# Combat robot, 1.5 kg class

**Who and why**
- The buyer is a competition team. It needs a radio-controlled hammer-saw: a spinning toothed disc on an arm that swings over onto an opponent held in front.
- It fights on one steel-floored arena, against machines with fast spinning weapons.
- Two robots a year, counting rebuilds. Mid-priced for its class: repairs must be affordable, but nobody buys it for cheapness.

**Limits**
- Ready to fight: 1,500 g at most (class rule).
- Parked with the weapon folded, it passes a hatch into a box 420 long, 280 wide and 120 mm high.
- The floor has seams up to 1.5 mm high. The fixed underside must clear them; edges meant to scoop may touch.
- 14.8 V supply, to suit the team's chargers. Bouts last three minutes.

**Fighting**
- Drive at 1.8 m/s or more, and push with at least 15 N.
- Tooth speed at least 70 m/s.
- Full stroke of the arm within 0.4 s.
- From above, bite into an opponent only 40 mm tall.
- The disc must also threaten opponents when the robot drives tail first.
- Get back on its wheels unaided.

**Safety at the arena**
- All motors can be cut off by hand from outside, without tools.
- Disc and arm can be locked while the robot is live.
- A lamp shows that it is live. Loss of radio stops every motor.

**Service**
- The battery comes out between bouts without taking the weapon off.
- Parts that get hit can be replaced singly.

**The maker**
- A combat-robot builder with a small workshop, working alone.
- No moulds or dies: two robots never pay for them. Simple drilling jigs are fine.

The designer's answer:

## What the bout asks for

Mass rules everything: 1,500 g has to cover four motors, a battery and armour. The loads follow from the brief:

- **Pushing 15 N.** The robot weighs 14.7 N. At a friction of 0.7 it would push only 10 N, so the floor has to help.
- **Tooth at 70 m/s.** With a 48 mm tooth radius that is about 14,000 rpm.
- **Blows on the arm.** A blow of 100 N at the disc's axle, 147.5 mm from the pivot, puts 14.8 N m on the arm's drive. No gearbox of this size should see that.
- **Battery.** 650 mAh over 0.05 h is 13 A on average, or 10.4 A with the usual fifth left in the pack.

## Where the weapon lies

The arm pivots at y 56.5, z 73 (y from the plough's lip, z from the floor) and folds back over the tail. Folded, the disc reaches y 251, against a frame that ends at 198, so it is also meant as a vertical spinner when driven tail first. The tooth passes 8 mm above the floor. Swung through 188°, its lowest point is 22 mm above the floor, between the two forks that hold the opponent.

| Choice | Taken | Rejected | Why |
|---|---|---|---|
| Disc drive | motor inside the hub | motor at the pivot, belt along the arm | the belt saves about 24 g at the arm's end, but exposes a 147 mm run to blows |
| Arm drive | gear with slip clutch | rigid gear | 14.8 N m on a 24 mm pitch radius is 615 N, about 72 MPa in a nylon tooth |
| Wheels | one motor a side, belt to the rear | four motors | two more gearmotors and controllers cost 90 g, 6 % of the robot |
| Frame | 9.5 mm HDPE rails | aluminium rails | at equal mass aluminium is 3.3 mm thick, too thin for M4 inserts in its edge |

## Four rails and a floor

Two inner and two outer rails stand on a 2.5 mm base. The battery lies between the inner pair, and the electronics and drive motors in the two 21 mm bays. The inner rails rise to z 98 to carry the arm. The plough closes the front, leaning back 18°, and ties all four rails with eight M4 screws.

Wings, guards, rear panels and lids are separate pieces, so each can be replaced alone. The wings' and guards' struck walls are about 3 mm.

## Grip on a steel floor

Four 15 × 3 magnets hang in cups 2 mm above the floor and pull about 5 N each. The tyres then carry 34.7 N, and push 17 N even at a friction of 0.5.

- Needed per side for 15 N: 7.5 N × 19.5 mm = 0.15 N m. Rated: 0.25 N m.
- Slip at a friction of 1: 17.4 N × 19.5 mm = 0.34 N m.
- Motor at 8 A: 4.15 mN m/A × 8 × 19 × 1.6 = 1.0 N m before losses; I count on 0.8.

The front wheels are 39 mm and the rear ones 32.8. Pulleys of 50 and 42 teeth match that ratio, so both treads run at one speed. The gearbox sits in a bore of the outer rail, which takes the tooth force; a small plate only holds it in place and takes its torque. Each wheel runs on two bronze bushes on a 6 mm shoulder screw.

## An arm that gives way

Each side of the arm is two 1.52 mm plates, 5.2 mm apart. Well spaced, the pair is up to 15 times as stiff sideways as one plate of the same mass. At the neck the plates are 20 mm high: 4 × 1.52 × 20² / 6 × 500 MPa / 68 mm gives about 3 kN at the axle before they yield.

The gearmotor (72:1) drives a 10-tooth pinion and a 24-tooth gear.

- Holding the arm level takes at most 365 g (estimated) × 147.5 mm = 0.53 N m; the drive is rated at 2.4 and peaks at 4.
- The clutch has two faces: 2 × 0.3 × 471 N × 17.8 mm = 5 N m. It slips on a blow and at either stop.
- At 5 N m the tooth force is 208 N, or 24 MPa with a form factor of 0.33.

Folded, the arm lands on two rubber strips. Forward, it ends in the plough's notches. Two prongs at its end are meant to lever the robot over when it lies on its back, and to lead opponents up to the tooth.

## A disc with its motor inside

A frameless 2306 motor gives 7.6 mN m/A × 25 A = 0.19 N m. Unloaded it turns at 1,250 × 14.8 = 18,500 rpm; I count on 16,000, or 80 m/s at the tooth. One turned tube carries both 608 bearings and the magnet ring, so the motor's air gap doesn't depend on printed parts. In the nylon hub, ρv² at 38 m/s is only 1.4 MPa.

The 8 mm axle clamps metal from end to end. The disc is wear steel, with its tooth braced by an open loop and balanced by a rim opposite.

## How each family is made

Two robots a year rule out moulds, so everything comes from sheet, bar or printing.

| Pieces | Material | Process | What it asks of the shape |
|---|---|---|---|
| Base, rails, plough | HDPE | routed | flat pieces, pocket corners of 2 mm; edge holes drilled in jigs |
| Motor plates, panes | PC | routed | flat outlines |
| Friction rings | phenolic laminate | routed | plain rings |
| Armour, wheels, gears, clutch, forks, prongs, hub halves, cradle, bulkhead | PA12 | sintered | hollows open for the powder; bush seats reamed |
| Trays, cover, bridge, spacers, hub collar, tooth shoe | PETG | filament printed | a flat face to print on; only the cover needs supports |
| Arm plates | aluminium 7075-T6 | laser-cut, anodised | two bores reamed in a jig |
| Shaft, bearing tube, stator mount, axle spacers | aluminium 7075-T6 | turned | bearing seats in one chucking |
| Pinion sleeves | aluminium 7075-T6 | sawn hexagon bar | prismatic |
| Disc | wear steel 450 HB | laser-cut, tooth ground | flat profile |
| Hub rings | stainless steel 304 | laser-cut | flat profile |
| Power board | FR4 | four-layer board | heavy copper |

Bought: motors, controllers, receiver, battery, connectors, bearings, bushes, belts, tyres, magnets, springs, screws and the tie strap.

## Power, and leads across a moving joint

A removable plug bridged by 50 A fuse wire carries all the current. It stands in a window of the left lid, and pulling its grip cuts every motor. Controllers are limited to 8, 8, 10 and 25 A.

The main leads are 2.5 mm². The disc's three leads must cross the pivot. The arm turns only 188°, so they need no slip ring: they roll in a loop between the right-hand plates, from a core on the arm to a tongue on the frame.

## Building it and opening it

1. Join cradle, bulkhead, inner rails and base.
2. Add rear panels, trays and forks, then the outer rails with their motors.
3. Fit wheels, belts, guards and wings; the plough goes on over the wings' tabs.
4. Fit battery and cover.
5. Lower the finished arm into mesh, then add lids, pivot shaft and caps.

To change the battery, pull the link, tie the disc to the arm, draw the lock pin and swing the arm forward by hand. The clutch yields at 5 N m, or 34 N at the disc's axle. Without pin or tie the disc would turn freely beside that hand. So, with the pin still in, a printed shoe 18 mm long slips over the tooth's 14 mm ground edge, and a hook-and-loop strap goes through the disc's loop, below the pin, and round shoe and bridge. The shoe is 24 mm wide and the bridge's notch 15, so the shoe lands on the bridge: it stops the disc one way, and the strap the other. Both stay on until the pin is back in, and come off before the link goes in. Four screws free the cover, and the pack lifts out.

## Against the brief

- **Mass 1,500 g: to be tested.** I estimate 1,498 g. The margin is smaller than the scatter of bought parts, so each robot is weighed; one that is too heavy must lose material from base or rails.
- **Box 420 × 280 × 120: met.** 374 × 244, and 104 high with the tooth at its top.
- **Seams 1.5 mm: not shown.** The magnet cups are the lowest fixed parts, at 2 mm, which leaves 0.5 mm less what the tyres give. That give has to be measured under 34.7 N; if it uses up the 0.5 mm, the cups must sit higher. Forks and prongs skim the floor and may catch.
- **14.8 V: met. Three minutes: to be tested.** Two drives at slip take 7 A, which leaves 3.4 A on average for disc and arm. If they need more, the pack must grow.
- **1.8 m/s: to be tested.** 2.28 m/s unloaded.
- **15 N push: to be tested.** I expect 17 N at a friction of 0.5, if the magnets pull their 5 N each. Pushing at full grip exceeds the motors' rating; I estimate 50 K of warming over a bout, still to be tested. If they get too hot, their 8 A limit must come down below the 3.5 A a side at which the tyres slip.
- **70 m/s tooth: to be tested.** 80 expected.
- **Stroke 0.4 s: to be tested.** 188° at 700°/s is 0.27 s, plus run-up.
- **40 mm opponent: met**, with 18 mm of bite.
- **Tail-first attack: to be tested.** The prongs' toes reach 8 mm further back than the tooth, so an opponent has to ride up them first. One that doesn't stays out of reach, and then the toes must be shortened.
- **Self-righting: to be tested.** Whether the arm's swing tips the robot past its balance, from its back and from either side, has to be drawn out first; if not, the prongs need another shape.
- **Cut-off, lock: met.** The link carries the whole supply and pulls out by hand. One 4 mm pin through both inner rails and the disc's loop locks disc and arm, with an estimated play of 16° and 6°.
- **Lamp: not shown.** It belongs on the power board, under the left lid's dark panes, but isn't in the model yet. It must be placed there, and seen to be bright enough.
- **Radio loss: to be tested** on each robot; the receiver has a failsafe.
- **Battery access: met. Single replacement: missed for the disc.** The left hub half that holds it is glued to the bearing tube; that joint must become a sliding fit, held by the rim bolts. The other struck parts come off singly (a fork's glued beam and sleeve as one), but a guard needs its wing off first, a lid the pivot caps, a rear panel the outer rail, a fork the wing, front wheel and plough, and a prong the arm and its outer plate.
- **Surviving spinners: to be tested.**
- **Price: not costed.** Robot and rebuild have to be priced before release.

All four motors at their limits draw 51 A, just over the fuse wire's rating. That stays open: the controllers' limits must come down by 1 A in all, or the wire's melting curve must show that it holds through the peaks.

design.py (build123d, millimetres) builds the pieces and their assembly, and ends with product, the parts list, where each made piece names the folder of its shop programs. Its other words: bodies: what moves as one, the first standing still; joins: how the copies of a body hold; joints: a tree, each at 0 in the pose drawn; couples: gears, screws, belts and cables; rolls: how it runs on the floor; cables: drawn only; order: each copy with the way it comes from, and how far; show: about six seconds of the product at work; along: threaded on before the wire is fixed; beside: lies by the product; yearly: how many are made in a year; spec: the ratings, loads, sizes and flows of such a product; drives: what moves each axis; tools: tool points with their payload. Part 1 of 4:

FILE: design.py
"""A 1.5 kg hammer-saw combat robot. The forks point to -y, the robot's left is +x."""
from math import acos, atan2, cos, degrees, dist, hypot, pi, radians, sin, tan

from build123d import *


# ---- Frame: routed HDPE. Side profiles are (y, z) ----
SHEET = 9.5
FLOOR_GAP = 2.5  # under plough, wings and rear panels
BASE_Z, BASE_T = 3, 2.5
DECK = BASE_Z + BASE_T
LEAN = 18  # of plough and rear panels
INNER_IN, OUTER_OUT = 28, 68
INNER_OUT, OUTER_IN = INNER_IN + SHEET, OUTER_OUT - SHEET
INNER_MID, OUTER_MID = INNER_IN + SHEET / 2, OUTER_OUT - SHEET / 2
BAY_MID = (INNER_OUT + OUTER_IN) / 2
INNER_TOP, OUTER_TOP, TAIL_Y = 56.5, 47, 198
POCKET_DEPTH, CORNER_R = 8, 2
FIT, PRESS, BOND = 0.2, 0.08, 0.3  # clearance, interference, and room for glue across a printed seat
UPRIGHT = [(34, 98, 22), (68, 98, 16), (100, INNER_TOP, 6)]
HORN = [(141, INNER_TOP, 10), (164, 88, 5), (177, 88, 6), (178.5, 64, 8)]
HORN_EYE, HORN_EYE_D = (172, 80), 4.2  # the lock pin goes through both eyes and the nose of the disc's loop, and bars the arm too
LOCK_PIN_D, LOCK_PIN_L, LOCK_BALL_AT, LOCK_RING_D, LOCK_PIN_AT = 4, 82, 77, 16, (112, 205)  # out for the bout, it lies beside the robot
SPOKE_POCKETS = [[(67.5, 86), (61, 93.5), (56.5, 84.5)], [(72, 84.5), (66, 75), (84, 66)], [(43, 80.5), (38, 67), (48, 67), (47.5, 76)],
                 [(55, 66), (41, 55), (58, 55)], [(62.5, 65), (62, 55), (78, 55)]]
SPOKE_EYE, SPOKE_EYE_D = (49, 86.5), 5.5
HORN_POCKET = [(169, 81), (149, 52), (175.5, 52)]
INNER_POCKETS = [[(20, 19), (41, 19), (41, 36), (25.5, 37.5)], [(160, 9), (180, 9), (180, 18), (190, 18), (185.5, 33), (175, 33), (170, 48), (160, 48)],
                 [(150, 17.5), (157, 17.5), (157, 30.5), (150, 30.5)], [(116.5, 19), (120.5, 19), (120.5, 46), (116.5, 46)],
                 [(150, 41), (157, 41), (157, 48), (150, 48)]]
CABLE_WINDOWS, WINDOW_Z, LEAD_NOTCH_R = [(86.5, 114), (123, 147)], (10, 49), 3
OUTER_POCKETS = [[(183.5, 40), (177, 22), (191, 18)], [(180, 43.5), (153.5, 43.5), (170, 24)], [(151, 35), (149, 9), (163, 9), (161.5, 18)],
                 [(145, 43.5), (107, 43.5), (128, 26)], [(101, 43), (92, 28), (99, 19), (129, 19)],
                 [(88, 9), (113.5, 9), (113.5, 15.5), (98, 15.5)], [(123.5, 9), (145, 9), (137, 15.5), (123.5, 15.5)],
                 [(21, 19), (38, 20), (43, 32), (25, 32)]]
TENON_V, TENON_H = (25, 39), 2.5  # the inner rails' keys into the plough
BASE_SCREW_Y = (54, 118.5, 186)
NOSE_SCREW_Y = 28.5  # wood screws hold the base up against the front magnets and the forks, where no insert has room
CRADLE_SCREWS, BULKHEAD_SCREWS = [(47, 20), (80, 39)], [(154, 12), (154, 36)]
M2_CLEAR, M2_LOOSE, M3_CLOSE, M3_CLEAR, M4_CLEAR, M4_LOOSE, WOOD_PILOT, PETG_PILOT = 2.2, 2.4, 3.2, 3.4, 4.3, 4.5, 2.3, 2.45
M2_HEAD, M3_HEAD, M4_HEAD, WOOD_HEAD = 4.5, 6, 7.5, 6  # countersinks
INSERTS = {3: (5, 0.5, 6, 4.6), 4: (6.5, 0.75, 8, 6)}  # self-cutting inserts: outside, its pitch, length, pilot
PITCH = {2: 0.4, 2.5: 0.45, 3: 0.5, 4: 0.7, 5: 0.8, 6: 1}
PLOUGH_SCREW_L, PLOUGH_HOLE_DEPTH, BASE_HOLE_DEPTH, LID_HOLE_DEPTH = 16, 10, 8, 6.5

# ---- Plough: x across, v up its face ----
PLOUGH_SIDE_V, PLOUGH_CROWN, PLOUGH_NOTCH_V, PLOUGH_TAB_V = 61, [(48, 65), (27.5, 66.5)], 53.5, 68
NOTCH_X, TAB_X = (13.5, 27), 10
PLOUGH_SCREWS = [(INNER_MID, 15), (INNER_MID, 48.5), (OUTER_MID, 17), (OUTER_MID, 42.5)]
SLOT_W, SLOT_V = 12.1, 19
LIP_LAND, LIP_BEVEL = 0.5, 30
WING_TAB_X, WING_TAB_V, WING_TAB_T = 57, (10, 50), 3

# ---- Base ----
BASE_FRONT, BASE_SLOT_Y = 11.5, 25
DISC_WINDOW, DISC_WINDOW_SIZE = 177.5, (16, 14)
VENT_SIZE, VENT_Y, ARM_VENT, ARM_VENT_SIZE = (14, 4), (41, 48, 55, 62, 69, 76, 83, 105, 112, 119, 126, 133), (14.5, 64), (19, 36)  # under drive motors, controllers and arm gearbox
MAGNET_D, MAGNET_H, CUP_D, CUP_FLANGE_D, CUP_FLOOR, CUP_Z, CUP_EAR = 15, 3, 17.6, 19.6, 1, 2, 13.2  # 5 N each on a steel floor
MAGNETS = {(s * x, y): 90 + s * turn for x, y, turn in ((14, 27, 0), (BAY_MID, 170.5, 29)) for s in (1, -1)}  # with the angle of the ear
BOSS_R, BOSS_H = 3.2, 8.5  # for a screw from below

# ---- Drive: w is measured outward from the outer rail ----
FRONT_AXLE, REAR_AXLE = (46, 19.5), (170, 16.4)
FRONT_RIM_D, REAR_RIM_D, TYRE_STRETCH, RIM_LIP = 34.5, 29.5, 0.05, 0.8  # a lip at each end of the rim keeps the tyre from walking off
TYRE_RIBS = 72
FRONT_TYRE_W, REAR_TYRE_W = (14.6, 31.6), (9.2, 24.7)
FRONT_SHOULDER, REAR_SHOULDER, AXLE_D, WASHER_T, INNER_PLAY, OUTER_PLAY = 20, 16, 6, 1.2, 0.1, 0.5  # ISO 7379 shoulder screws
WASHER_D, T_NUT_D, T_NUT_L, T_NUT_FLANGE = 15, 6.5, 8, (15, 1.2)  # each axle clamps its rail between an ISO 7093 washer and a DIN 1624 tee nut
BUSH_D, BUSH_L, BUSH_FLANGE_D, BUSH_FLANGE_T = 8, 6, 11, 1
BUSH_SEAT_R = (BUSH_D - PRESS) / 2
BELT_PITCH, BELT_W, BELT_T, PITCH_LINE, GROOVE_DEPTH, GROOVE_W = 2, 6, 0.6, 0.25, 0.75, 1.2  # 2GT
FRONT_TEETH, REAR_TEETH = 50, 42
PULLEY_W, FLANGE_RISE, GEAR_W, PINION_SIDE_PLAY = (2.1, 8.4), 1.3, (8.4, 13.8), 0.4
PINION_W, PINION_HUB_D, PINION_HUB_W, SET_SCREW_W, SET_SCREW_L = (GEAR_W[0] + PINION_SIDE_PLAY, GEAR_W[1] - PINION_SIDE_PLAY), 14, 2.5, 5.7, 5
KEY_AF, KEY_L = 14, 4
SLEEVE_AF, SLEEVE_PLAY = 9.525, 0.03
WHEEL_MODULE, WHEEL_TEETH, DRIVE_TEETH, HELIX, PRESSURE_ANGLE, BACKLASH = 1, 32, 20, 30, 20, 0.25
DRIVE_AXIS = (FRONT_AXLE[0] + WHEEL_MODULE * (WHEEL_TEETH + DRIVE_TEETH) / 2, FRONT_AXLE[1])
GEARBOX_D, GEARBOX_PILOT_D, GEARBOX_PCD, MOTOR_D, MOTOR_L = 22, 8, 16, 23, 14  # 22 mm planetary gearbox, 1806 outrunner
DRIVE_GEARBOX_L, DRIVE_SHAFT_D, DRIVE_SHAFT_L, FLAT_DEPTH = 20, 4, 15, 0.5
GEARBOX_SEAT_D, MOTOR_RECESS_D, PILOT_HOLE = GEARBOX_D + 0.05, MOTOR_D + 2, GEARBOX_PILOT_D + 0.1  # the seat in the outer rail takes the tooth force
NYLON_SCREW_L = 10
PLATE_T, PLATE_SCREWS, PLATE_LOBE_R, PLATE_DIP = 2, [(49, 41.5), (84, 39.5)], 4, 38.5

# ---- Armour ----
# Wing sections: inner x, y; heading; reach of the foot and of the brow; height of the brow and of the inner edge
WING_ROWS = [(OUTER_OUT + FIT, 33, 0, 33, 14.3, 60, 55.5), (80, 33, 0, 33, 15.6, 56, 50.5), (90, 33.5, 8, 33.8, 17.7, 51.5, 45.5),
             (95, 35, 22, 34.7, 19.4, 46.5, 40.5), (97.5, 37.5, 42, 31.5, 19.5, 41, 36.5), (99, 42, 68, 24.5, 17, 35, 33),
             (99, 52, 90, 21.5, 16, 31, 29.5), (98.5, 63, 100, 19.5, 14.3, 28.5, 27.5), (97, 74, 108, 16.3, 11.3, 25.5, 25.5),
             (95, 84, 115, 12.7, 9.4, 17, 17), (93, 91, 120, 9.8, 8.7, 8, 8)]
LINING = 1.6  # walls of the fittings inside
ARMOUR_WALL, ARMOUR_LINING, WING_HOLLOW_X, WING_HOLLOW_END, WING_RIBS = 3, 1.2, 71, 75, [(89, 0, 90), (101, 24, -45), (101, 48, 0)]  # the struck wall, the inner ones; x, y, heading
WING_SCREW, WING_LUG_R, WING_LUG_TOP, WING_SCREW_L = (93.5, 81), 5, 7, 16  # ties the wing's tail to the guard
WELL_X, WELL_FRONT, WELL_TAIL, WING_END = 102.5, (21, 31), [(102.5, 78), (98, 100)], 94
GUARD_IN, GUARD_FOOT, GUARD_TOP, GUARD_BELT_Z = 77, 4, 35, 22
GUARD_ROWS = [(66, 104, 97, 31), (78, 102, 95, 30.5), (100, 97.5, 92, 30), (125, 95, 89.5, 30), (145, 93.5, 89, 31), (162, 95, 92, 33)]  # y, side, shoulder x, z
GUARD_PLAN = [(GUARD_IN, 67.5), (96, 70.5, 2), (103, 78), (103, 157), (GUARD_IN, 158.5)]
GUARD_SCREWS, GUARD_SEAT_X, GUARD_BORE_D = [(92, 19.5), (142, 19)], 80.5, 7.6
GUARD_ROOF, GUARD_HOLLOW, GUARD_BOSS_R = 2, [(OUTER_OUT, 68), (94, 72), (103, 81.5), (103, 154), (OUTER_OUT, 154)], GUARD_BORE_D / 2 + ARMOUR_LINING
RIB_AT, RIB_STEP, RIB_ANGLE, RIB_T = (94.5, 93.5), (-1.6, 12.3), 40, 3.2
RIB_PROFILE = [(-4, 27), (-2, 31.5), (0.5, 31.5), (8.5, 23.5), (7.5, 21), (-4, 21)]
SPACER_D, SPACER_FLANGE_D = 10, 24
LID_SLOPE, LID_T, LID_EDGE_R = 8.5, 2.6, 3.5
LID_FRONT, LID_REAR, LID_FLARE_Y, LID_FLARE = (29.8, 28.3), (180.8, 182.3), 64, 7.5
LID_SCREW_X, LID_SCREW_Y, LID_SCREW_Z = 64, (62, 149), 52.4
LID_BOSS = (3, 10)  # round each screw, inside the skirt: its reach inward, and its length
LID_DIMPLE, LID_DIMPLE_SIZE, LID_DIMPLE_DEPTH = (43, 49), (7, 3.5), 0.8
LID_PAD_SIZE = (15, 7.5)  # under the dimple, where the nose flares up: it leaves a floor of 1.8
PANE_X, PANE_Y, PANE_PITCH, PANES, PANE_SIZE, PANE_SKEW, PANE_T, PANE_LEDGE = 51, 68.5, 25, 5, (17.6, 11), 5.5, 1.5, 2
LINK_WINDOW = 3  # the left window that stays open for the power link
PANEL_T, PANEL_X, PANEL_TOP = 5.5, (33, 69), (56.5, 50.5)
PANEL_FOOT_SCREWS, PANEL_LUG = [(43, 190), (53, 190)], (178, 40)
PANEL_FOOT_TOP, PANEL_POCKETS = DECK + 9, [((INNER_OUT + 3.5, OUTER_IN - 1), (16, OUTER_TOP)), ((OUTER_IN + 2, OUTER_OUT - 1.5), (8, OUTER_TOP - 2))]  # x, z

# ---- Forks ----
FORK_PIN, FORK_PIN_D, FORK_PIN_L = (36, 12), 5, 25  # ISO 7379 shoulder screws
FORK_RANGE, FORK_PIN_HOLE, FORK_HEAD_D, FORK_BOSS_R = (-3, 8), FORK_PIN_D + 0.1, 9.4, 4.5
FORK_HEAD_DEPTH = OUTER_OUT - INNER_OUT - FORK_PIN_L
BEAM_W, SLEEVE_W, TINE_T = 9.5, 11.5, 3
BEAM_PROFILE = [(-109.5, 1), (-3, 1), (0.5, 2.7), (-12.5, 11.3), (-15.5, 14.8, 1.5), (-25, 11, 20), (-92, 11.3, 4), (-109.5, 2)]
SLEEVE_TOP, SLEEVE_ROOF, SLEEVE_EDGE, FORK_EYE_R = 14.3, 1.8, 0.6, 6
FORK_BELLY = [(8, 2.7), (20, 6.2)]
BEAM_HOLLOW_Y, BEAM_HOLLOW_W, BEAM_HOLLOW_TOP = (-77, -14), 5.5, 8  # open below
TINE_PROFILE = [(-115, 0), (-100, 0), (-78, 1, 3), (-79, 11.5, 5), (-93, 11.8, 6), (-115, 0.8)]
TINE_BOLTS = [(-83, 6), (-90.5, 6)]

# ---- Arm ----
PIVOT, DISC_AXIS, ARM_SWING = (56.5, 73), (203, 56), 188
SHAFT_D, SHAFT_PLAY, SHAFT_L, SHAFT_CHAMFER = 10, 0.05, 86, 0.5
SHAFT_BORE = 6.5
CROSS_D, CROSS_X, CROSS_TILT = 2, 40.5, 25
ARM_IN, ARM_T, ARM_GAP = 18, 1.52, 5.2
ARM_OUT = ARM_IN + 2 * ARM_T + ARM_GAP
ARM_ROOT_R, ARM_END_R, ARM_NECK_Z = 22.5, 16, 65
ARM_HUMP = [(83, PIVOT[1] + ARM_ROOT_R, 30), (130, ARM_NECK_Z, 15), (162, ARM_NECK_Z, 30)]
AXLE_HOLE, LEAD_HOLE_D, LEAD_HOLE_R, LEAD_ANGLE, LEAD_SLOT_L = 10.03, 5, 9.5, 192, 4  # the motor's leads leave its mount straight into the arm
ARM_BUSH_D, ARM_BUSH_L, ARM_BUSH_FLANGE_D, ARM_BUSH_FLANGE_T = 13, 10, 16, 1.5  # ISO 2795
ARM_BUSH_SEAT, LOW_HEAD = ARM_BUSH_D - 0.03, (6, 0.8)  # the screws' heads stay 0.7 under the bushes' flanges
ROOT_SCREW_R, END_SCREW_R, END_SCREW_ANGLES = 12, 10.5, (35, 125, 260)
ROOT_SPACER_R = ARM_ROOT_R - 0.5
# The disc's leads roll in a loop of constant length between the reel's core and a tongue of the cradle, shut in by the right plates
REEL_R, TONGUE_R, TONGUE_T, TONGUE_START, TONGUE_PLAY, LOOP_ANGLE = 7.5, 22.3, 2.5, 219, 0.4, 226
REEL_SPOKE = [(59, 79), (82, 81, 2), (85, 81), (85, 79.5), (79, 76), (80, 67), (85, 66), (85, 64), (70, 61, 2), (66, 61.5, 1), (63.5, 68)]
LEAD_CLAMP, LEAD_WAY, LEAD_FLOOR = [(62, 65.2), (82, 72)], 3.5, 1.2  # squeezes the three leads on the arm
LEAD_EYE, LEAD_EYE_Z, LEAD_SLIT = (6.2, 1.8), 43.2, 1.5  # squeezes them on the frame
ARM_MODULE, ARM_TEETH, ARM_PINION_TEETH, PINION_SHIFT, ARM_GEAR_X = 2, 24, 10, 0.4, (2.5, 15.5)
ARM_DRIVE_AXIS = (PIVOT[0], PIVOT[1] - ARM_MODULE * ((ARM_TEETH + ARM_PINION_TEETH) / 2 + PINION_SHIFT))
ARM_GEARBOX_L, ARM_SHAFT_D, ARM_SHAFT_L, ARM_FACE_X, CRADLE_WALL = 40, 6, 25, -1, 3
PINION_BEARING_X, PINION_BEARING_D, PINION_SPIGOT_D, PINION_EAR = 17, 20, 16, (12.8, 0)
DRIVE_SLEEVE_W = (1, DRIVE_SHAFT_L - PLATE_T)
DRUM_R, DRUM_DENTS, DRUM_DENT = 19.5, 6, (14, 11)
# Slip clutch: three stacks of disc springs, 157 N each, draw drum and hub onto the gear. 2 faces x 0.3 x 471 N x 17.8 mm = 5 N m
JOURNAL_R, FRICTION_T, FRICTION_SEAT, CLUTCH_GAP, DRUM_WALL, DRUM_WEB = 15.8, 1, 0.7, 0.6, 2.6, 5
DRUM_END, HUB_FACE = ARM_GEAR_X[0] + FRICTION_SEAT - FRICTION_T, ARM_GEAR_X[1] - FRICTION_SEAT + FRICTION_T
DOG_D, DOG_HOLE, DOG_L, PEG_D = 5, 5.5, 4, 2.8
TIE_L, TIE_NUT_X, SPRING_STACK = 20, 8.5, (8, 3.2, 3.8)  # eight DIN 2093 springs in series, 4.8 long when free
BRIDGE_Y, BRIDGE_Z, BRIDGE_NOTCH, BRIDGE_SCREWS = (140.5, 159), (54.5, 67.5), (15, 150), [(145, 59.5), (154.5, 59.5)]
LEAD_CLIP = (6.2, 2)  # the groove in the bridge's spacer, for three leads one above the other
# The toe skims the floor, and lets an opponent up to the tooth; the heel stays clear of the floor while the bumpers give
PRONG_PROFILE = [(203, 56), (205, 40), (229, 3.5, 4), (259, 0.1), (259, 0.9), (239, 6.5, 8), (213, 48.5)]
PRONG_POINT, PRONG_SPLAY = 5, 3.5
CAP_R, CAP_T, CAP_NOSE_R, CAP_TAIL = 9.5, 7, 5.5, [(84, 57), (109, 57)]
CAP_PEG, CAP_PEG_D, CAP_END_PLAY = (84, 62), 4, 0.3
CAP_HOLLOW, CAP_HOLLOW_DEPTH = [(64, 64), (80, 60.5), (80, 69), (64, 77)], 4.5  # on the side of the upright

# ---- Disc and hub: sizes along x from the disc's middle ----
DISC_T, HUB_R, RIM_BOLT_R, RIM_BOLT_START, RING_T = 3.04, 22.5, 18.5, 95, 0.91
HUB_LEFT, COLLAR_END, HUB_RIGHT, NUT_SEAT = 14.5, -4, -14.5, -9.5
LEFT_HALF_L, COLLAR_L = HUB_LEFT - DISC_T / 2, -COLLAR_END - DISC_T / 2
TOOTH_TIP, TOOTH_ROOT, TOOTH_BACK, LOOP_CORNER, LOOP_ROOT = (-36.5, 31), (-18, 10), (-10, 42), (17, 28), (15, 14)
TOOTH_BEVEL, TOOTH_LAND, TOOTH_GROUND = 30, 1, 14  # the ground edge
LOOP_WINDOW = [(11.5, 19.5), (12.5, 28), (-7, 38.5), (-24.5, 35), (-26, 28), (-16, 16)]
WEIGHT_R, WEIGHT_ANGLE, WEIGHT_SPAN, WEIGHT_RIM = 37, 292.5, 100, 5.5  # the counterweight, which balances the tooth
SHOE_SIZE, SHOE_SLOT, SHOE_AT = (24, 18, 8), 5, (-106, 200)  # covers the tooth while the arm is swung by hand; for the bout it lies beside the robot
STRAP_COIL, STRAP_AT = (26, 13, 0, 10), (-106, 228)  # the strap that ties shoe and disc to the bridge, rolled up
TUBE_D, BEARING_BORE, BEARING_D, BEARING_W, INNER_RING_D, RING_BORE = 24.6, 8, 22, 7, 12.5, 19.5  # bearings 608
TUBE_L, TUBE_BORE, TUBE_CHAMFER = HUB_LEFT - COLLAR_END, BEARING_D - 0.01, 0.3
BEARING_X = (-BEARING_W / 2, HUB_LEFT - BEARING_W)
STATOR_D, STATOR_BORE, STATOR_L, WINDING, WINDING_R = 23, 10, 6, 1.5, (6.2, 10.5)  # frameless motor 2306
ROTOR_D, ROTOR_L, AIR_GAP, STATOR_X, SEAT_PLAY = 28, 8, 0.3, -9.7, 0.04
BELL_D, BELL_END, BELL_RELIEF_D, TUBE_LIP = 30, -14, 23, 1.2  # the tube widens into the cup that holds the magnet ring
MOUNT_D, MOUNT_T, MOUNT_STEP_D, SPIGOT_D, SPACER_OD, AXLE_BORE = 27, 3.5, 11.6, 10, 12, BEARING_BORE + 0.03  # spigots carry the axle in all four plates
DISC_AXLE_L, INNER_SPACER_L = 50, BEARING_X[1] - BEARING_X[0] - BEARING_W  # ISO 7379 shoulder screw
M6_WASHER_T, M3_WASHER_T = 1.6, 0.5  # ISO 7089

# ---- Inside ----
BATTERY_Y, BATTERY_W, BATTERY_H, BATTERY_PLAY = (93, 151), 31, 25, 0.7
CROSS_WALL_Y, CROSS_WALL_TOP, BULKHEAD_T, STRUT_TOP, LEDGE_CORE_W = (76.5, 80.5), 46, 2.4, 24, 12
COVER_W, COVER_FRONT_Z, COVER_REAR_Z, COVER_T = 33, 42, 36, 2
COVER_HOOD = [(92, COVER_FRONT_Z + COVER_T, 3), (106, 51, 15), (122, 51, 60), (150, 43, 3), (151.5, COVER_REAR_Z + COVER_T)]
COVER_SCREWS = [(10, 87.5, COVER_FRONT_Z), (11.5, 155.5, COVER_REAR_Z)]
PAD_Y, PAD_SIZE, SIDE_PAD_SIZE = (99, 146), (24, 5, 2), (2, 50, 20)  # 3 mm foam, squeezed by a third
BOX_IN = BATTERY_W / 2 + SIDE_PAD_SIZE[0]
BUMPER_Y, BUMPER_SIZE, SHOULDER_Y, CORBEL_Z = 151, (10, 16, 3), (149, 159), (32, 38)
TRAY_Y, TRAY_X, TRAY_FLOOR, TRAY_RIB, TRAY_SCREWS = (92, 160.5), (39, 56.7), 1.6, 3, [(43, 96), (43, 157)]
ESC_SIZE, RECEIVER_SIZE, RECEIVER_Y = (5, 12, 24), (7, 22, 12), 148
ESC_AT = {"left": (1, 99), "right": (-1, 99), "arm": (-1, 114), "disc": (-1, 129)}  # side, y
ESC_TOP = DECK + TRAY_FLOOR + ESC_SIZE[2]
# Connectors: width, thickness, length of the socket, of the plug's grip and of its nose, pitch of the pins
XT60, XT30, MR30, JST_SH = (15.6, 8.1, 16, 8, 7.5, 7.2), (10.2, 5.2, 9, 5, 5, 5), (12.5, 5.2, 7, 5, 5, 3.5), (6.6, 4.2, 0, 3, 3, 1)
RECEIVER_TOP, SIGNAL_Y = (RECEIVER_SIZE[0] / 2 - TRAY_X[1], RECEIVER_Y, ESC_TOP - 1), [(k - 2) * JST_SH[1] for k in range(5)]
LINK_AT, LINK_TURN = (50.3, PANE_Y + LINK_WINDOW * PANE_PITCH), -degrees(atan2(PANE_SKEW, PANE_SIZE[0]))
LINK_PLAY, LINK_SHEATH, GRIP_FOOT, GRIP_H, GRIP_T, GRIP_BEAD = 0.5, 7.5, 3, 14, 3, 5.5  # the plug's sheath fills the lid's window, and the grip stands 16 above the lid
LINK_TOP = XT60[2] + XT60[3] + LINK_SHEATH
BATTERY_SOCKET_AT = (BATTERY_W / 2 + 1, 133.5, DECK + BATTERY_H + 0.7 + XT60[1] / 2)  # the middle of its mouth
BOARD_AT, BOARD_SIZE, BOARD_T, BOARD_HOLES = (BAY_MID, 143, 24), (18, 70), 1.6, [(0, -31.2), (5, 12)]
BOARD_CORNER, BOARD_HOLE_D, SUPPLY_Y, SUPPLY_PITCH = 1, 2.4, -25, 5.6
# The board's solder pads, plus then minus
BOARD_PADS = {**{name: [(s * XT30[5] / 2, SUPPLY_Y + k * SUPPLY_PITCH) for s in (1, -1)] for k, name in enumerate(ESC_AT)},
              "link": [(LINK_AT[0] - BOARD_AT[0] + s * XT60[5] / 2 * cos(radians(LINK_TURN)), LINK_AT[1] - BOARD_AT[1] + s * XT60[5] / 2 * sin(radians(LINK_TURN))) for s in (-1, 1)],
              "battery": [(0.3, 20), (-5.7, 20)], "receiver": [(-3.5, 32), (-6.5, 32)]}
PAD_HOLES = {**dict.fromkeys(ESC_AT, 2), "link": 3.6, "battery": 2.8, "receiver": 0.9}
DISC_PLUG_AT, DISC_PLUG_SIZE = (99.5, 72), (4.6, 18, 13.8)
SIDES = (1, -1)
UP, DOWN, LEFT, RIGHT, FRONT, BACK = (0, 0, 1), (0, 0, -1), (1, 0, 0), (-1, 0, 0), (0, -1, 0), (0, 1, 0)


# ================= Places and sketches that several pieces share =================
def polar(r, angle, centre=(0, 0)):
    return centre[0] + r * cos(radians(angle)), centre[1] + r * sin(radians(angle))


def rounded(corners, radius=0):
    """A polygon. A third number at a corner is its own radius."""
    with BuildSketch() as s:
        Polygon(*[c[:2] for c in corners], align=None)
        for c in corners:
            if r := (c[2] if len(c) > 2 else radius):
                fillet(s.vertices().sort_by_distance((*c[:2], 0))[0], r)
    return s.sketch


def oblong(u, v, radius=0):
    return rounded([(u[0], v[0]), (u[1], v[0]), (u[1], v[1]), (u[0], v[1])], radius)


def profile_at(x):
    return Plane.YZ.offset(x)


def pointing(at, way):
    return Plane(at, z_dir=way).location


def across(side, x, at=(0, 0)):
    """A place on an axis across the robot, with its z outward on that side."""
    return Plane((side * x, *at), x_dir=(0, 1, 0), z_dir=(side, 0, 0)).location


def plough_point(v, depth=0):
    return v * sin(radians(LEAN)) + depth * cos(radians(LEAN)), FLOOR_GAP + v * cos(radians(LEAN)) - depth * sin(radians(LEAN))


def plough_back(z):
    return (z - FLOOR_GAP) * tan(radians(LEAN)) + SHEET / cos(radians(LEAN)), z


def tail_edge(z):
    return TAIL_Y - (z - DECK) * tan(radians(LEAN)), z


def arm_belly(y):
    """The height of the folded arm's lower edge."""
    a, b = polar(ARM_ROOT_R, BELLY_ANGLE, PIVOT), polar(ARM_END_R, BELLY_ANGLE, DISC_AXIS)
    return a[1] + (b[1] - a[1]) * (y - a[0]) / (b[0] - a[0])


ARM_LENGTH = hypot(DISC_AXIS[0] - PIVOT[0], DISC_AXIS[1] - PIVOT[1])
BELLY_ANGLE = degrees(atan2(DISC_AXIS[1] - PIVOT[1], DISC_AXIS[0] - PIVOT[0]) - acos((ARM_ROOT_R - ARM_END_R) / ARM_LENGTH))
PLOUGH_OUT = (0, -cos(radians(LEAN)), sin(radians(LEAN)))
PLOUGH_PLANE = Plane((0, 0, FLOOR_GAP), x_dir=(1, 0, 0), z_dir=PLOUGH_OUT)
LID_PLANE = Plane((INNER_OUT, 0, INNER_TOP), x_dir=(cos(radians(LID_SLOPE)), 0, -sin(radians(LID_SLOPE))), z_dir=(sin(radians(LID_SLOPE)), 0, cos(radians(LID_SLOPE))))
PANE_SPOTS = [(PANE_X - INNER_OUT, PANE_Y + k * PANE_PITCH) for k in range(PANES)]
ROOT_SCREWS = [polar(ROOT_SCREW_R, 120 * k) for k in range(3)]
TIE_SCREWS = [polar(ROOT_SCREW_R, 60 + 120 * k) for k in range(3)]
GAP_X = ARM_IN + ARM_T + ARM_GAP / 2
END_SCREWS = [polar(END_SCREW_R, a) for a in END_SCREW_ANGLES]
RIM_BOLTS = [polar(RIM_BOLT_R, RIM_BOLT_START + 120 * k) for k in range(3)]
GEARBOX_SCREWS = [polar(GEARBOX_PCD / 2, 45 + 90 * k) for k in range(4)]
BASE_SCREWS = [(s * x, y) for s in SIDES for x in (INNER_MID, OUTER_MID) for y in BASE_SCREW_Y]
NOSE_SCREWS = [(s * x, NOSE_SCREW_Y) for s in SIDES for x in (INNER_MID, OUTER_MID)]
FOOT_SCREWS = [(s * x, y) for s in SIDES for x, y in PANEL_FOOT_SCREWS + TRAY_SCREWS] + [polar(CUP_EAR, a, spot) for spot, a in MAGNETS.items()]
BEARING_SCREW = (ARM_DRIVE_AXIS[0] + PINION_EAR[0], ARM_DRIVE_AXIS[1] + PINION_EAR[1])
TOOTH_ANGLE = degrees(atan2(TOOTH_ROOT[1] - TOOTH_TIP[1], TOOTH_ROOT[0] - TOOTH_TIP[0]))
TOOTH_EDGE = [polar(along, TOOTH_ANGLE, TOOTH_TIP) for along in (-4, TOOTH_GROUND)]
BOTTOM = (Align.CENTER, Align.CENTER, Align.MIN)
TOP = (Align.CENTER, Align.CENTER, Align.MAX)


def shifted(spots, by):
    return [(u + by[0], v + by[1]) for u, v in spots]


def turned(points):
    """A solid of revolution about z through (radius, z)."""
    with BuildPart() as p:
        revolve(Plane.XZ * rounded(points), Axis.Z)
    return p.part


def drilled(d, depth):
    return turned([(0, 0), (d / 2, 0), (d / 2, -depth), (0, -depth - d / 2 / tan(radians(59)))])


def countersunk(d, head, depth, above=0.1):
    return turned([(0, above), (head / 2, above), (head / 2, 0), (d / 2, (d - head) / 2), (d / 2, -depth), (0, -depth)])


def flatted(d):
    with BuildSketch() as s:
        Circle(d / 2)
        with Locations((d - FLAT_DEPTH, 0)):
            Rectangle(d, d, mode=Mode.SUBTRACT)
    return s.sketch


def hexagon(af):
    with BuildSketch() as s:
        RegularPolygon(af / 2, 6, major_radius=False)
    return s.sketch


def connector_outline(kind, grow=0):
    """Two corners are cut off, so that it mates one way only."""
    w, h, key = kind[0] / 2 + grow, kind[1] / 2 + grow, 0.3 * kind[1] + 0.6 * grow
    return rounded([(-w, -h), (w - key, -h), (w, key - h), (w, h - key), (w - key, h), (-w, h)])


def kidneys(inner, outer, start, span):
    """Three lightening slots."""
    with BuildSketch() as s:
        for k in range(3):
            SlotArc(Edge.make_circle((inner + outer) / 2, start_angle=start + 120 * k - span / 2, end_angle=start + 120 * k + span / 2), outer - inner)
    return s.sketch


def involute(module, teeth, shift=0, first=0):
    """A gear's section, with a tooth at the angle first."""
    pitch, alpha = module * teeth / 2, radians(PRESSURE_ANGLE)
    base, root, tip = pitch * cos(alpha), pitch - module * (1.25 - shift), pitch + module * (1 + shift / 2)
    thick = module * (pi / 2 + 2 * shift * tan(alpha)) - BACKLASH / 2

    def half(r):
        roll = acos(min(base / r, 1))
        return degrees(thick / 2 / pitch + tan(alpha) - alpha - tan(roll) + roll)

    flank = (root, (max(base, root) + tip) / 2, tip)
    with BuildSketch() as s:
        with BuildLine():
            for k in range(teeth):
                a = first + 360 * k / teeth
                for way in (-1, 1):
                    if base > root + 0.5 * module:
                        Line(polar(root, a + way * half(base)), polar(base, a + way * half(base)))
                        ThreePointArc([polar(r, a + way * half(r)) for r in (base, *flank[1:])])
                    else:
                        ThreePointArc([polar(r, a + way * half(r)) for r in flank])
                Line(polar(tip, a - half(tip)), polar(tip, a + half(tip)))
                Line(polar(root, a + half(root)), polar(root, a + 360 / teeth - half(root)))
        make_face()
    return s.sketch


def herringbone(module, teeth, span, hand, shift=0, first=0):
    half, middle = (span[1] - span[0]) / 2, (span[0] + span[1]) / 2
    twist = hand * degrees(half * tan(radians(HELIX)) / (module * teeth / 2))
    with BuildPart() as p:
        add(Solid.extrude_linear_with_rotation((Pos(0, 0, middle) * involute(module, teeth, shift, first)).face(), (0, 0, middle), (0, 0, half), twist))
        mirror(about=Plane.XY.offset(middle))
    return p.part


def handed(part, side, plane):
    if side > 0:
        return part
    with BuildPart() as p:
        add(part)
        mirror(about=plane, mode=Mode.REPLACE)
    return p.part


# ================= Frame =================
def edge_holes(inner):
    """A rail's holes for inserts and screws in its edges, in its own coordinates: place, way out, pilot, depth."""
    mid = INNER_MID if inner else OUTER_MID
    holes = [((*plough_point(v, SHEET), SHEET / 2), (*PLOUGH_OUT[1:], 0), INSERTS[4][3], PLOUGH_HOLE_DEPTH) for x, v in PLOUGH_SCREWS if x == mid]
    holes += [((y, DECK, SHEET / 2), (0, -1, 0), INSERTS[3][3], BASE_HOLE_DEPTH) for y in BASE_SCREW_Y]
    holes += [((NOSE_SCREW_Y, DECK, SHEET / 2), (0, -1, 0), WOOD_PILOT, BASE_HOLE_DEPTH)]
    return holes + [((y, OUTER_TOP, LID_SCREW_X - OUTER_IN), (0, 1, 0), INSERTS[3][3], LID_HOLE_DEPTH) for y in LID_SCREW_Y if not inner]


def inner_rail_outline():
    low, high = TENON_V
    tenon = [(*plough_point(low - TENON_H, SHEET), CORNER_R), plough_point(low, SHEET - TENON_H), plough_point(high, SHEET - TENON_H), (*plough_point(high + TENON_H, SHEET), CORNER_R)]
    return rounded([plough_back(DECK), *tenon, plough_point(PLOUGH_TAB_V, SHEET), *UPRIGHT, *HORN, tail_edge(INNER_TOP), tail_edge(DECK)])


def inner_rail_pockets(side):
    with BuildSketch() as s:
        for corners in [*SPOKE_POCKETS, HORN_POCKET, *INNER_POCKETS]:
            add(rounded(corners, CORNER_R))
        with Locations(SPOKE_EYE):
            Circle(SPOKE_EYE_D / 2)
        with Locations(DRIVE_AXIS):
            Circle(MOTOR_RECESS_D / 2)
        if side < 0:  # opens into the way for the arm motor
            with Locations((Vector(DRIVE_AXIS) + Vector(ARM_DRIVE_AXIS)) / 2):
                Circle(7)
    return s.sketch


def inner_rail_windows(side):
    """Cable ways, and the seat of the pinion bearing on the left or the way for the arm motor on the right."""
    with BuildSketch() as s:
        for span in CABLE_WINDOWS:
            add(oblong(span, WINDOW_Z, 3))
        with Locations(ARM_DRIVE_AXIS):
            Circle(PINION_SPIGOT_D / 2 if side > 0 else MOTOR_RECESS_D / 2)
            if side < 0:
                with Locations((MOTOR_RECESS_D / 2, 0)):
                    Circle(LEAD_NOTCH_R)
    return s.sketch


def inner_rail_screws(side):
    return CRADLE_SCREWS + BULKHEAD_SCREWS + ([BEARING_SCREW] if side > 0 else [])


def make_inner_rail(side):
    with BuildPart() as p:
        extrude(inner_rail_outline(), SHEET)
        extrude(Plane.XY.offset(SHEET) * inner_rail_pockets(side), -POCKET_DEPTH, mode=Mode.SUBTRACT)
        extrude(inner_rail_windows(side), SHEET, mode=Mode.SUBTRACT)
        with Locations((0, 0, SHEET)):
            for spot, d in ((PIVOT, SHAFT_D), (HORN_EYE, HORN_EYE_D), (FORK_PIN, INSERTS[4][3]), (CAP_PEG, CAP_PEG_D + FIT), (PANEL_LUG, WOOD_PILOT)):
                with Locations(spot):
                    Hole(d / 2)
            with Locations(*inner_rail_screws(side)):
                CounterSinkHole(M3_CLEAR / 2, WOOD_HEAD / 2, counter_sink_angle=90)
        for at, way, pilot, depth in edge_holes(True):
            add(pointing(at, way) * drilled(pilot, depth), mode=Mode.SUBTRACT)
    return handed(p.part, side, Plane.XY)


def outer_rail_outline():
    return rounded([plough_back(DECK), tail_edge(DECK), tail_edge(OUTER_TOP), plough_back(OUTER_TOP)])


def outer_rail_pockets():
    with BuildSketch() as s:
        for corners in OUTER_POCKETS:
            add(rounded(corners, CORNER_R))
    return s.sketch


def motor_plate_outline(grow=0):
    (y0, z0), (y1, z1), (y, z), r, low = *PLATE_SCREWS, DRIVE_AXIS, PLATE_LOBE_R, GEARBOX_D / 2 + 1
    with BuildSketch() as s:
        add(rounded([(y0 - r, z0 + r, 3.5), (y0 - r, z0 - r - 2, 3), (y - low, z + 8, 6), (y - low, z - low, 10), (y + low, z - low, 10), (y + low, z1 - 2 * r, 6),
                     (y1 + r, z1 - r, 3), (y1 + r, z1 + r, 3.5), (y1 - r, z1 + r, 3), (y1 - 3 * r, PLATE_DIP, 10), (y0 + 2.5 * r, PLATE_DIP, 6), (y0 + r, z0 + r, 3)]))
        if grow:
            offset(amount=grow)
    return s.sketch


def make_outer_rail(side):
    with BuildPart() as p:
        extrude(outer_rail_outline(), SHEET)
        extrude(Plane.XY.offset(SHEET) * outer_rail_pockets(), -POCKET_DEPTH, mode=Mode.SUBTRACT)
        extrude(Plane.XY.offset(SHEET) * motor_plate_outline(FIT / 2), -PLATE_T, mode=Mode.SUBTRACT)
        with Locations((0, 0, SHEET)):
            for spots, d in (([DRIVE_AXIS], GEARBOX_SEAT_D), ([FRONT_AXLE, REAR_AXLE], T_NUT_D - PRESS), (GUARD_SCREWS, INSERTS[4][3]), (PLATE_SCREWS, 4)):
                with Locations(*spots):
                    Hole(d / 2)
            with Locations(FORK_PIN):
                CounterBoreHole(FORK_PIN_HOLE / 2, FORK_HEAD_D / 2, FORK_HEAD_DEPTH)
        for at, way, pilot, depth in edge_holes(False):
            add(pointing(at, way) * drilled(pilot, depth), mode=Mode.SUBTRACT)
    return handed(p.part, side, Plane.XY)


def plough_outline():
    slot, (crown, peak) = (BAY_MID - SLOT_W / 2, BAY_MID + SLOT_W / 2), PLOUGH_CROWN
    with BuildSketch() as s:
        add(rounded([(0, 0), (slot[0], 0), (slot[0], SLOT_V, 1.7), (slot[1], SLOT_V, 1.7), (slot[1], 0), (OUTER_OUT, 0), (OUTER_OUT, PLOUGH_SIDE_V), (*crown, 120), (*peak, 1),
                     (NOTCH_X[1], PLOUGH_NOTCH_V, CORNER_R), (NOTCH_X[0], PLOUGH_NOTCH_V, CORNER_R), (TAB_X, PLOUGH_TAB_V, 3), (0, PLOUGH_TAB_V)]))
        mirror(about=Plane.YZ)
    return s.sketch


def plough_grooves():
    with BuildSketch() as s:
        add(oblong((INNER_IN - FIT, INNER_OUT + FIT), (TENON_V[0] - 4.5, TENON_V[1] + 4.5), CORNER_R))
        mirror(about=Plane.YZ)
    return s.sketch


def plough_recesses():
    with BuildSketch() as s:
        add(oblong((WING_TAB_X - FIT, OUTER_OUT + 5), (WING_TAB_V[0] - FIT, WING_TAB_V[1] + FIT), 3))
        mirror(about=Plane.YZ)
    return s.sketch


def make_plough():
    back = Plane.XY.offset(-SHEET)
    with BuildPart() as p:
        extrude(back * plough_outline(), SHEET)
        extrude(back * plough_grooves(), TENON_H + FIT, mode=Mode.SUBTRACT)
        extrude(back * plough_recesses(), WING_TAB_T, mode=Mode.SUBTRACT)
        bevel = [(0, -LIP_LAND), (0, -SHEET), ((SHEET - LIP_LAND) * tan(radians(LIP_BEVEL)), -SHEET)]
        extrude(Plane.YZ * rounded(bevel), OUTER_OUT, both=True, mode=Mode.SUBTRACT)
        with Locations(*[(s * x, v) for s in SIDES for x, v in PLOUGH_SCREWS]):
            CounterSinkHole(M4_CLEAR / 2, M4_HEAD / 2, counter_sink_angle=90)
    return p.part


def base_outline():
    slot = (BAY_MID - SLOT_W / 2 - FIT, BAY_MID + SLOT_W / 2 + FIT)
    with BuildSketch() as s:
        add(rounded([(0, BASE_FRONT), (slot[0], BASE_FRONT), (slot[0], BASE_SLOT_Y, CORNER_R), (slot[1], BASE_SLOT_Y, CORNER_R), (slot[1], BASE_FRONT),
                     (OUTER_OUT, BASE_FRONT), (OUTER_OUT, TAIL_Y), (0, TAIL_Y)]))
        mirror(about=Plane.YZ)
    return s.sketch


def base_windows():
    with BuildSketch() as s:
        with Locations((0, DISC_WINDOW)):
            RectangleRounded(*DISC_WINDOW_SIZE, CORNER_R)
        with Locations(*MAGNETS):
            Circle(CUP_D / 2 + FIT)
        with Locations(*[(s * BAY_MID, y) for s in SIDES for y in VENT_Y]):
            SlotOverall(*VENT_SIZE)
        with Locations(*[(side * ARM_VENT[0], ARM_VENT[1]) for side in SIDES]):
            RectangleRounded(*ARM_VENT_SIZE, 2 * CORNER_R)
    return s.sketch


def make_base():
    with BuildPart() as p:
        extrude(base_outline(), BASE_T)
        extrude(base_windows(), BASE_T, mode=Mode.SUBTRACT)
        for spots, head in ((BASE_SCREWS, M3_HEAD), (FOOT_SCREWS + NOSE_SCREWS, WOOD_HEAD)):
            with Locations(*[pointing((x, y, 0), (0, 0, -1)) for x, y in spots]):
                CounterSinkHole(M3_CLEAR / 2, head / 2, counter_sink_angle=90)
    return p.part


def make_magnet_cup():
    """Let into the base, and held by a screw in its ear.."""
    r, bore, seat = CUP_D / 2, (MAGNET_D + BOND) / 2, DECK - CUP_Z
    top = seat + 1.4
    with BuildPart() as p:
        add(turned([(0, 0), (r - 0.6, 0), (r, 0.6), (r, seat), (CUP_FLANGE_D / 2, seat), (CUP_FLANGE_D / 2, top), (bore + 0.4, top), (bore, top - 0.4), (bore, CUP_FLOOR), (0, CUP_FLOOR)]))
        extrude(Plane.XY.offset(seat) * oblong((bore + 0.5, CUP_EAR), (-BOSS_R + 0.2, BOSS_R - 0.2)), 2.5)
        with Locations((CUP_EAR, 0, seat)):
            Cylinder(BOSS_R, BOSS_H, align=BOTTOM)
            Hole(WOOD_PILOT / 2)
    return p.part


def make_motor_plate(side):
    with BuildPart() as p:
        extrude(motor_plate_outline(), PLATE_T)
        with Locations((0, 0, PLATE_T)):
            with Locations(*PLATE_SCREWS):
                Hole(M4_CLEAR / 2)
            with Locations(DRIVE_AXIS):
                Hole(PILOT_HOLE / 2)
            with Locations(*shifted(GEARBOX_SCREWS, DRIVE_AXIS)):
                Hole(M2_CLEAR / 2)
    return handed(p.part, side, Plane.XY)

def make_cradle():
    """Carries the arm gearmotor, guides the disc's leads, ties the inner rails, and ends the battery bay in front. The harness crosses under it.."""
    (y, z), (bar, ear), wall, sill = ARM_DRIVE_AXIS, CRADLE_SCREWS, CROSS_WALL_Y, LEAD_EYE_Z - LEAD_EYE[1] / 2
    with BuildPart() as p:
        web = [(bar[0] - 4, DECK), (wall[1], DECK), (wall[1], CROSS_WALL_TOP), (y + 6, z + 13.5, 10), (bar[0] - 4, z + 13.5, 12)]
        extrude(profile_at(ARM_FACE_X) * rounded(web), CRADLE_WALL)
        extrude(Plane.YZ * oblong((bar[0] - 4, bar[0] + 4), (bar[1] - 4, bar[1] + 4), 2), INNER_IN, both=True)
        extrude(Plane.YZ * oblong(wall, (ear[1] - 8, CROSS_WALL_TOP)), INNER_IN, both=True)
        extrude(Plane.YZ * oblong((ear[0] - 3.5, ear[0] + 4), (ear[1] - 4, COVER_FRONT_Z), 1), INNER_IN, both=True)
        ledge = [(wall[0], ear[1] - 8), (BATTERY_Y[0] - 4, 21), (BATTERY_Y[0] - BATTERY_PLAY, 21), (BATTERY_Y[0] - BATTERY_PLAY, COVER_FRONT_Z), (wall[0], COVER_FRONT_Z)]
        extrude(Plane.YZ * rounded(ledge), COVER_W / 2, both=True)
        for s in SIDES:
            extrude(oblong((s * 4, s * (COVER_W / 2 - 1.5)), (wall[1] + 1, BATTERY_Y[0] - 3), 2), COVER_FRONT_Z - 9, mode=Mode.SUBTRACT)
            keeper, end = BOX_IN + LINING + FIT, BATTERY_Y[0] - BATTERY_PLAY  # round the front ends of the battery's side walls
            plan = [(COVER_W / 2 - 1, end - 3), (keeper + 2, end - 3), (keeper + 2, end + 5), (keeper, end + 5), (keeper, end), (COVER_W / 2 - 1, end)]
            extrude(Plane.XY.offset(21) * rounded([(s * u, v) for u, v in plan]), DECK + BATTERY_H - 21, dir=UP)
        extrude(oblong((-LEDGE_CORE_W / 2, LEDGE_CORE_W / 2), (wall[1], BATTERY_Y[0] - 3), 2), COVER_FRONT_Z - 2, mode=Mode.SUBTRACT)
        with BuildSketch(profile_at(-GAP_X)):  # the tongue, on a ring that also steadies the gearbox
            add(rounded([PIVOT, polar(2 * TONGUE_R, TONGUE_START, PIVOT), polar(2 * TONGUE_R, 275, PIVOT)]))
            with Locations(PIVOT):
                Circle(TONGUE_R + TONGUE_T, mode=Mode.INTERSECT)
            add(rounded([(bar[0] - 2, bar[1]), (bar[0] + 3, bar[1]), (y + 7, z - 11.5, 8), (wall[0] + 1, ear[1] - 7), (wall[0] + 1, sill), (wall[0] - 3, sill, 5),
                         (y + 5, PIVOT[1] - TONGUE_R + 0.5), (bar[0] - 4, PIVOT[1] - TONGUE_R + 4), (bar[0] - 4, z - 5)]))
            with Locations(PIVOT):
                Circle(TONGUE_R, mode=Mode.SUBTRACT)
            with Locations(ARM_DRIVE_AXIS):
                Circle(GEARBOX_D / 2 + FIT, mode=Mode.SUBTRACT)
        extrude(amount=ARM_GAP / 2 - TONGUE_PLAY, both=True)
        with Locations((-GAP_X, sum(wall) / 2, LEAD_EYE_Z)):
            Box(LEAD_EYE[0], wall[1] - wall[0], LEAD_EYE[1], mode=Mode.SUBTRACT)
            Box(LEAD_SLIT, wall[1] - wall[0], CROSS_WALL_TOP - LEAD_EYE_Z, align=BOTTOM, mode=Mode.SUBTRACT)
        extrude(profile_at(ARM_FACE_X) * oblong((bar[0] + 8, wall[0] - 2), (DECK + 4, z - 15), 3), CRADLE_WALL, mode=Mode.SUBTRACT)
        with Locations(across(1, ARM_FACE_X + CRADLE_WALL, ARM_DRIVE_AXIS)):
            Hole((GEARBOX_PILOT_D + FIT) / 2, CRADLE_WALL)
        for spot in shifted(GEARBOX_SCREWS, ARM_DRIVE_AXIS):
            add(across(1, ARM_FACE_X + CRADLE_WALL, spot) * countersunk(M2_LOOSE, M2_HEAD, CRADLE_WALL), mode=Mode.SUBTRACT)
        with Locations(*[across(s, INNER_IN, spot) for s in SIDES for spot in CRADLE_SCREWS]):
            Hole(WOOD_PILOT / 2, 12)
        with Locations(*[(s * COVER_SCREWS[0][0], *COVER_SCREWS[0][1:]) for s in SIDES]):
            Hole(3.5 / 2, 7)
    return p.part


def bumper_seat(side):
    slope = BELLY_ANGLE + 90
    return Pos(side * GAP_X, BUMPER_Y, arm_belly(BUMPER_Y)) * Rot(slope, 0, 0) * Pos(0, 0, -BUMPER_SIZE[2] - FIT / 2)


def make_bulkhead():
    """Walls the battery in behind and on both sides, and holds its socket. The folded arm lies on a bumper on each shoulder.."""
    front, (low, high), (x, y, top) = BATTERY_Y[1] + BATTERY_PLAY, BULKHEAD_SCREWS, COVER_SCREWS[1]
    ends, middle, nose = SHOULDER_Y, BASE_SCREW_Y[1], BUMPER_Y - BUMPER_SIZE[1] / 2 - FIT
    shoulder = [(ends[0], DECK), (ends[1], DECK), (ends[1], CROSS_WALL_TOP), (nose, CROSS_WALL_TOP), (nose, CORBEL_Z[1]), (ends[0], CORBEL_Z[0])]
    with BuildPart() as p:
        extrude(Plane.YZ * oblong((front, front + BULKHEAD_T), (DECK, top)), BOX_IN, both=True)
        for s in SIDES:
            extrude(profile_at(s * INNER_IN) * rounded(shoulder), -s * (INNER_IN - BOX_IN + 0.5))
            with Locations(bumper_seat(s)):
                Box(2 * BUMPER_SIZE[0], 2 * BUMPER_SIZE[1], 10, align=BOTTOM, mode=Mode.SUBTRACT)
            extrude(profile_at(s * INNER_IN) * oblong((ends[0] + 2.5, ends[1] + 3), (low[1] + 4, high[1] - 4), 2), -s * (INNER_IN - BOX_IN - LINING), mode=Mode.SUBTRACT)
            extrude(profile_at(s * BOX_IN) * oblong((BATTERY_Y[0], front), (DECK, DECK + BATTERY_H)), s * LINING)
            extrude(profile_at(s * BOX_IN) * oblong((middle - 1, middle + 1), (DECK, STRUT_TOP)), s * (INNER_IN - BOX_IN))  # leans on the rail
            gusset = [(s * BOX_IN, middle), (s * INNER_IN, ends[0]), (s * BOX_IN, ends[0])]
            extrude(Plane.XY.offset(low[1] + 4) * rounded(gusset), LINING, dir=DOWN)
            with Locations((s * x, y, top)):
                Cylinder(3.6, 10, align=TOP)
                Hole(3.5 / 2, 7)
        _, socket_y, socket_z = BATTERY_SOCKET_AT
        half, floor = XT60[0] / 2 + BOND / 2, socket_z - XT60[1] / 2
        extrude(profile_at(BOX_IN) * oblong((socket_y - half - LINING, socket_y + half + LINING), (floor, floor + XT60[1] - 1)), INNER_IN - FIT - BOX_IN)
        extrude(profile_at(BOX_IN) * oblong((socket_y - half - LINING, ends[0]), (floor - 2.5, floor)), INNER_IN - FIT - BOX_IN)
        extrude(profile_at(BOX_IN) * oblong((socket_y - half, socket_y + half), (floor, floor + XT60[1])), INNER_IN - BOX_IN, mode=Mode.SUBTRACT)
        with Locations(*[across(s, INNER_IN, spot) for s in SIDES for spot in (low, high)]):
            Hole(WOOD_PILOT / 2, 11.5)
    return p.part


def make_centre_cover():
    front, rear, under = COVER_SCREWS[0][1] - 3.5, COVER_SCREWS[1][1] + 3.5, COVER_FRONT_Z
    with BuildPart() as p:
        side = [(front, under), (front, under + COVER_T), *COVER_HOOD, (rear, COVER_REAR_Z + COVER_T), (rear, COVER_REAR_Z), (148.5, COVER_REAR_Z), (147, under - 1), (96, under)]
        extrude(Plane.YZ * rounded(side), COVER_W / 2, both=True)
        plan = [(-12.5, front, 2), (12.5, front, 2), (COVER_W / 2, 95, 10), (COVER_W / 2, rear, 2), (4, rear), (4, rear - 5, 1), (-4, rear - 5, 1), (-4, rear), (-COVER_W / 2, rear, 2), (-COVER_W / 2, 95, 10)]
        extrude(rounded(plan), 60, mode=Mode.INTERSECT)
        room = [(95, under - 3), (95, under + 1.3), (106.5, 49, 13), (121.7, 49, 58), (146, under), (146, under - 3)]
        extrude(Plane.YZ * rounded(room), COVER_W / 2 - COVER_T, both=True, mode=Mode.SUBTRACT)
        for y in PAD_Y:  # ribs that hold the battery down
            with Locations((0, y, DECK + BATTERY_H + PAD_SIZE[2])):
                Box(*PAD_SIZE[:2], COVER_T, align=BOTTOM)
                Box(PAD_SIZE[0], COVER_T, 10.6 if y > 120 else 13.4, align=BOTTOM)
        with Locations(*[(s * x, y, z + COVER_T) for s in SIDES for x, y, z in COVER_SCREWS]):
            Hole(2.9 / 2, COVER_T)
    return p.part


def make_tray(side):
    """Carries the electronics of one bay.."""
    (inner, wall), (front, rear), low = TRAY_X, TRAY_Y, DECK + 4
    last = BOARD_AT[1] - BOARD_SIZE[1] / 2 - 1.5 if side > 0 else rear
    with BuildPart() as p:
        extrude(Plane.XY.offset(DECK) * oblong((inner, OUTER_IN - FIT), TRAY_Y), TRAY_FLOOR)
        extrude(profile_at(wall) * rounded([(front, DECK), (last, DECK), (last, ESC_TOP - 1, 2), (front, ESC_TOP - 1, 2)]), OUTER_IN - FIT - wall)
        extrude(profile_at(wall) * oblong(TRAY_Y, (DECK, low)), OUTER_IN - FIT - wall)
        for span in ((front + 9, front + 16), (front + 24, rear - 10)):
            extrude(Plane.XY.offset(DECK) * oblong((inner + 2.5, wall - ESC_SIZE[0]), span, 2), TRAY_FLOOR, mode=Mode.SUBTRACT)
        if side > 0:  # a rib leads the pull on the link from the board's rear post to the screw
            with BuildSketch(Plane.XY.offset(DECK)):
                SlotArc(Edge.make_line(TRAY_SCREWS[1], shifted(BOARD_HOLES, BOARD_AT)[1]), TRAY_RIB)
            extrude(amount=BOSS_H)
        with Locations(*[(x, y, DECK) for x, y in TRAY_SCREWS]):
            Cylinder(BOSS_R, BOSS_H, align=BOTTOM)
            Cylinder(PETG_PILOT / 2, BOSS_H, align=BOTTOM, mode=Mode.SUBTRACT)
        if side > 0:
            with Locations(*[(*spot, BOARD_AT[2]) for spot in shifted(BOARD_HOLES, BOARD_AT)]):
                Cylinder(2.6, BOARD_AT[2] - DECK, align=TOP)
                Hole(1.8 / 2, 7)
    return handed(p.part, side, Plane.YZ)


def make_link_grip():
    """Potted into the link's sheath, over the fuse wire. It gives finger and thumb a beaded tab.."""
    bead = GRIP_H - GRIP_BEAD / 2
    with BuildPart() as p:
        extrude(connector_outline(XT60, -1 - BOND / 2), -GRIP_FOOT + BOND)
        extrude(connector_outline(XT60), LINING)
        with BuildSketch(Plane.YZ):
            add(oblong((-GRIP_T / 2, GRIP_T / 2), (LINING, bead)))
            with Locations((0, bead)):
                Circle(GRIP_BEAD / 2)
        extrude(amount=XT60[0] / 2 - 1.5, both=True)
    return p.part


def make_power_board():
    """Shares out the supply through four sockets, and carries the link's socket, the lamp and the receiver's regulator.."""
    with BuildPart() as p:
        with BuildSketch():
            RectangleRounded(*BOARD_SIZE, BOARD_CORNER)
            with Locations(*BOARD_HOLES):
                Circle(BOARD_HOLE_D / 2, mode=Mode.SUBTRACT)
            for name, spots in BOARD_PADS.items():
                with Locations(*spots):
                    Circle(PAD_HOLES[name] / 2, mode=Mode.SUBTRACT)
        extrude(amount=BOARD_T)
    return p.part


def eased(rows, steps=3):
    """More rows, on curves through the given ones that never overshoot them."""
    rises = [[b - a for a, b in zip(p, q)] for p, q in zip(rows, rows[1:])]
    slopes = [rises[0], *([2 * a * b / (a + b) if a * b > 0 else 0 for a, b in zip(p, q)] for p, q in zip(rises, rises[1:])), rises[-1]]
    blend = lambda t, a, b, u, v: a + (b - a) * t * t * (3 - 2 * t) + t * (1 - t) * ((1 - t) * u - t * v)
    return [[blend(i / steps, *one) for one in zip(rows[k], rows[k + 1], slopes[k], slopes[k + 1])] for k in range(len(rises)) for i in range(steps)] + [rows[-1]]
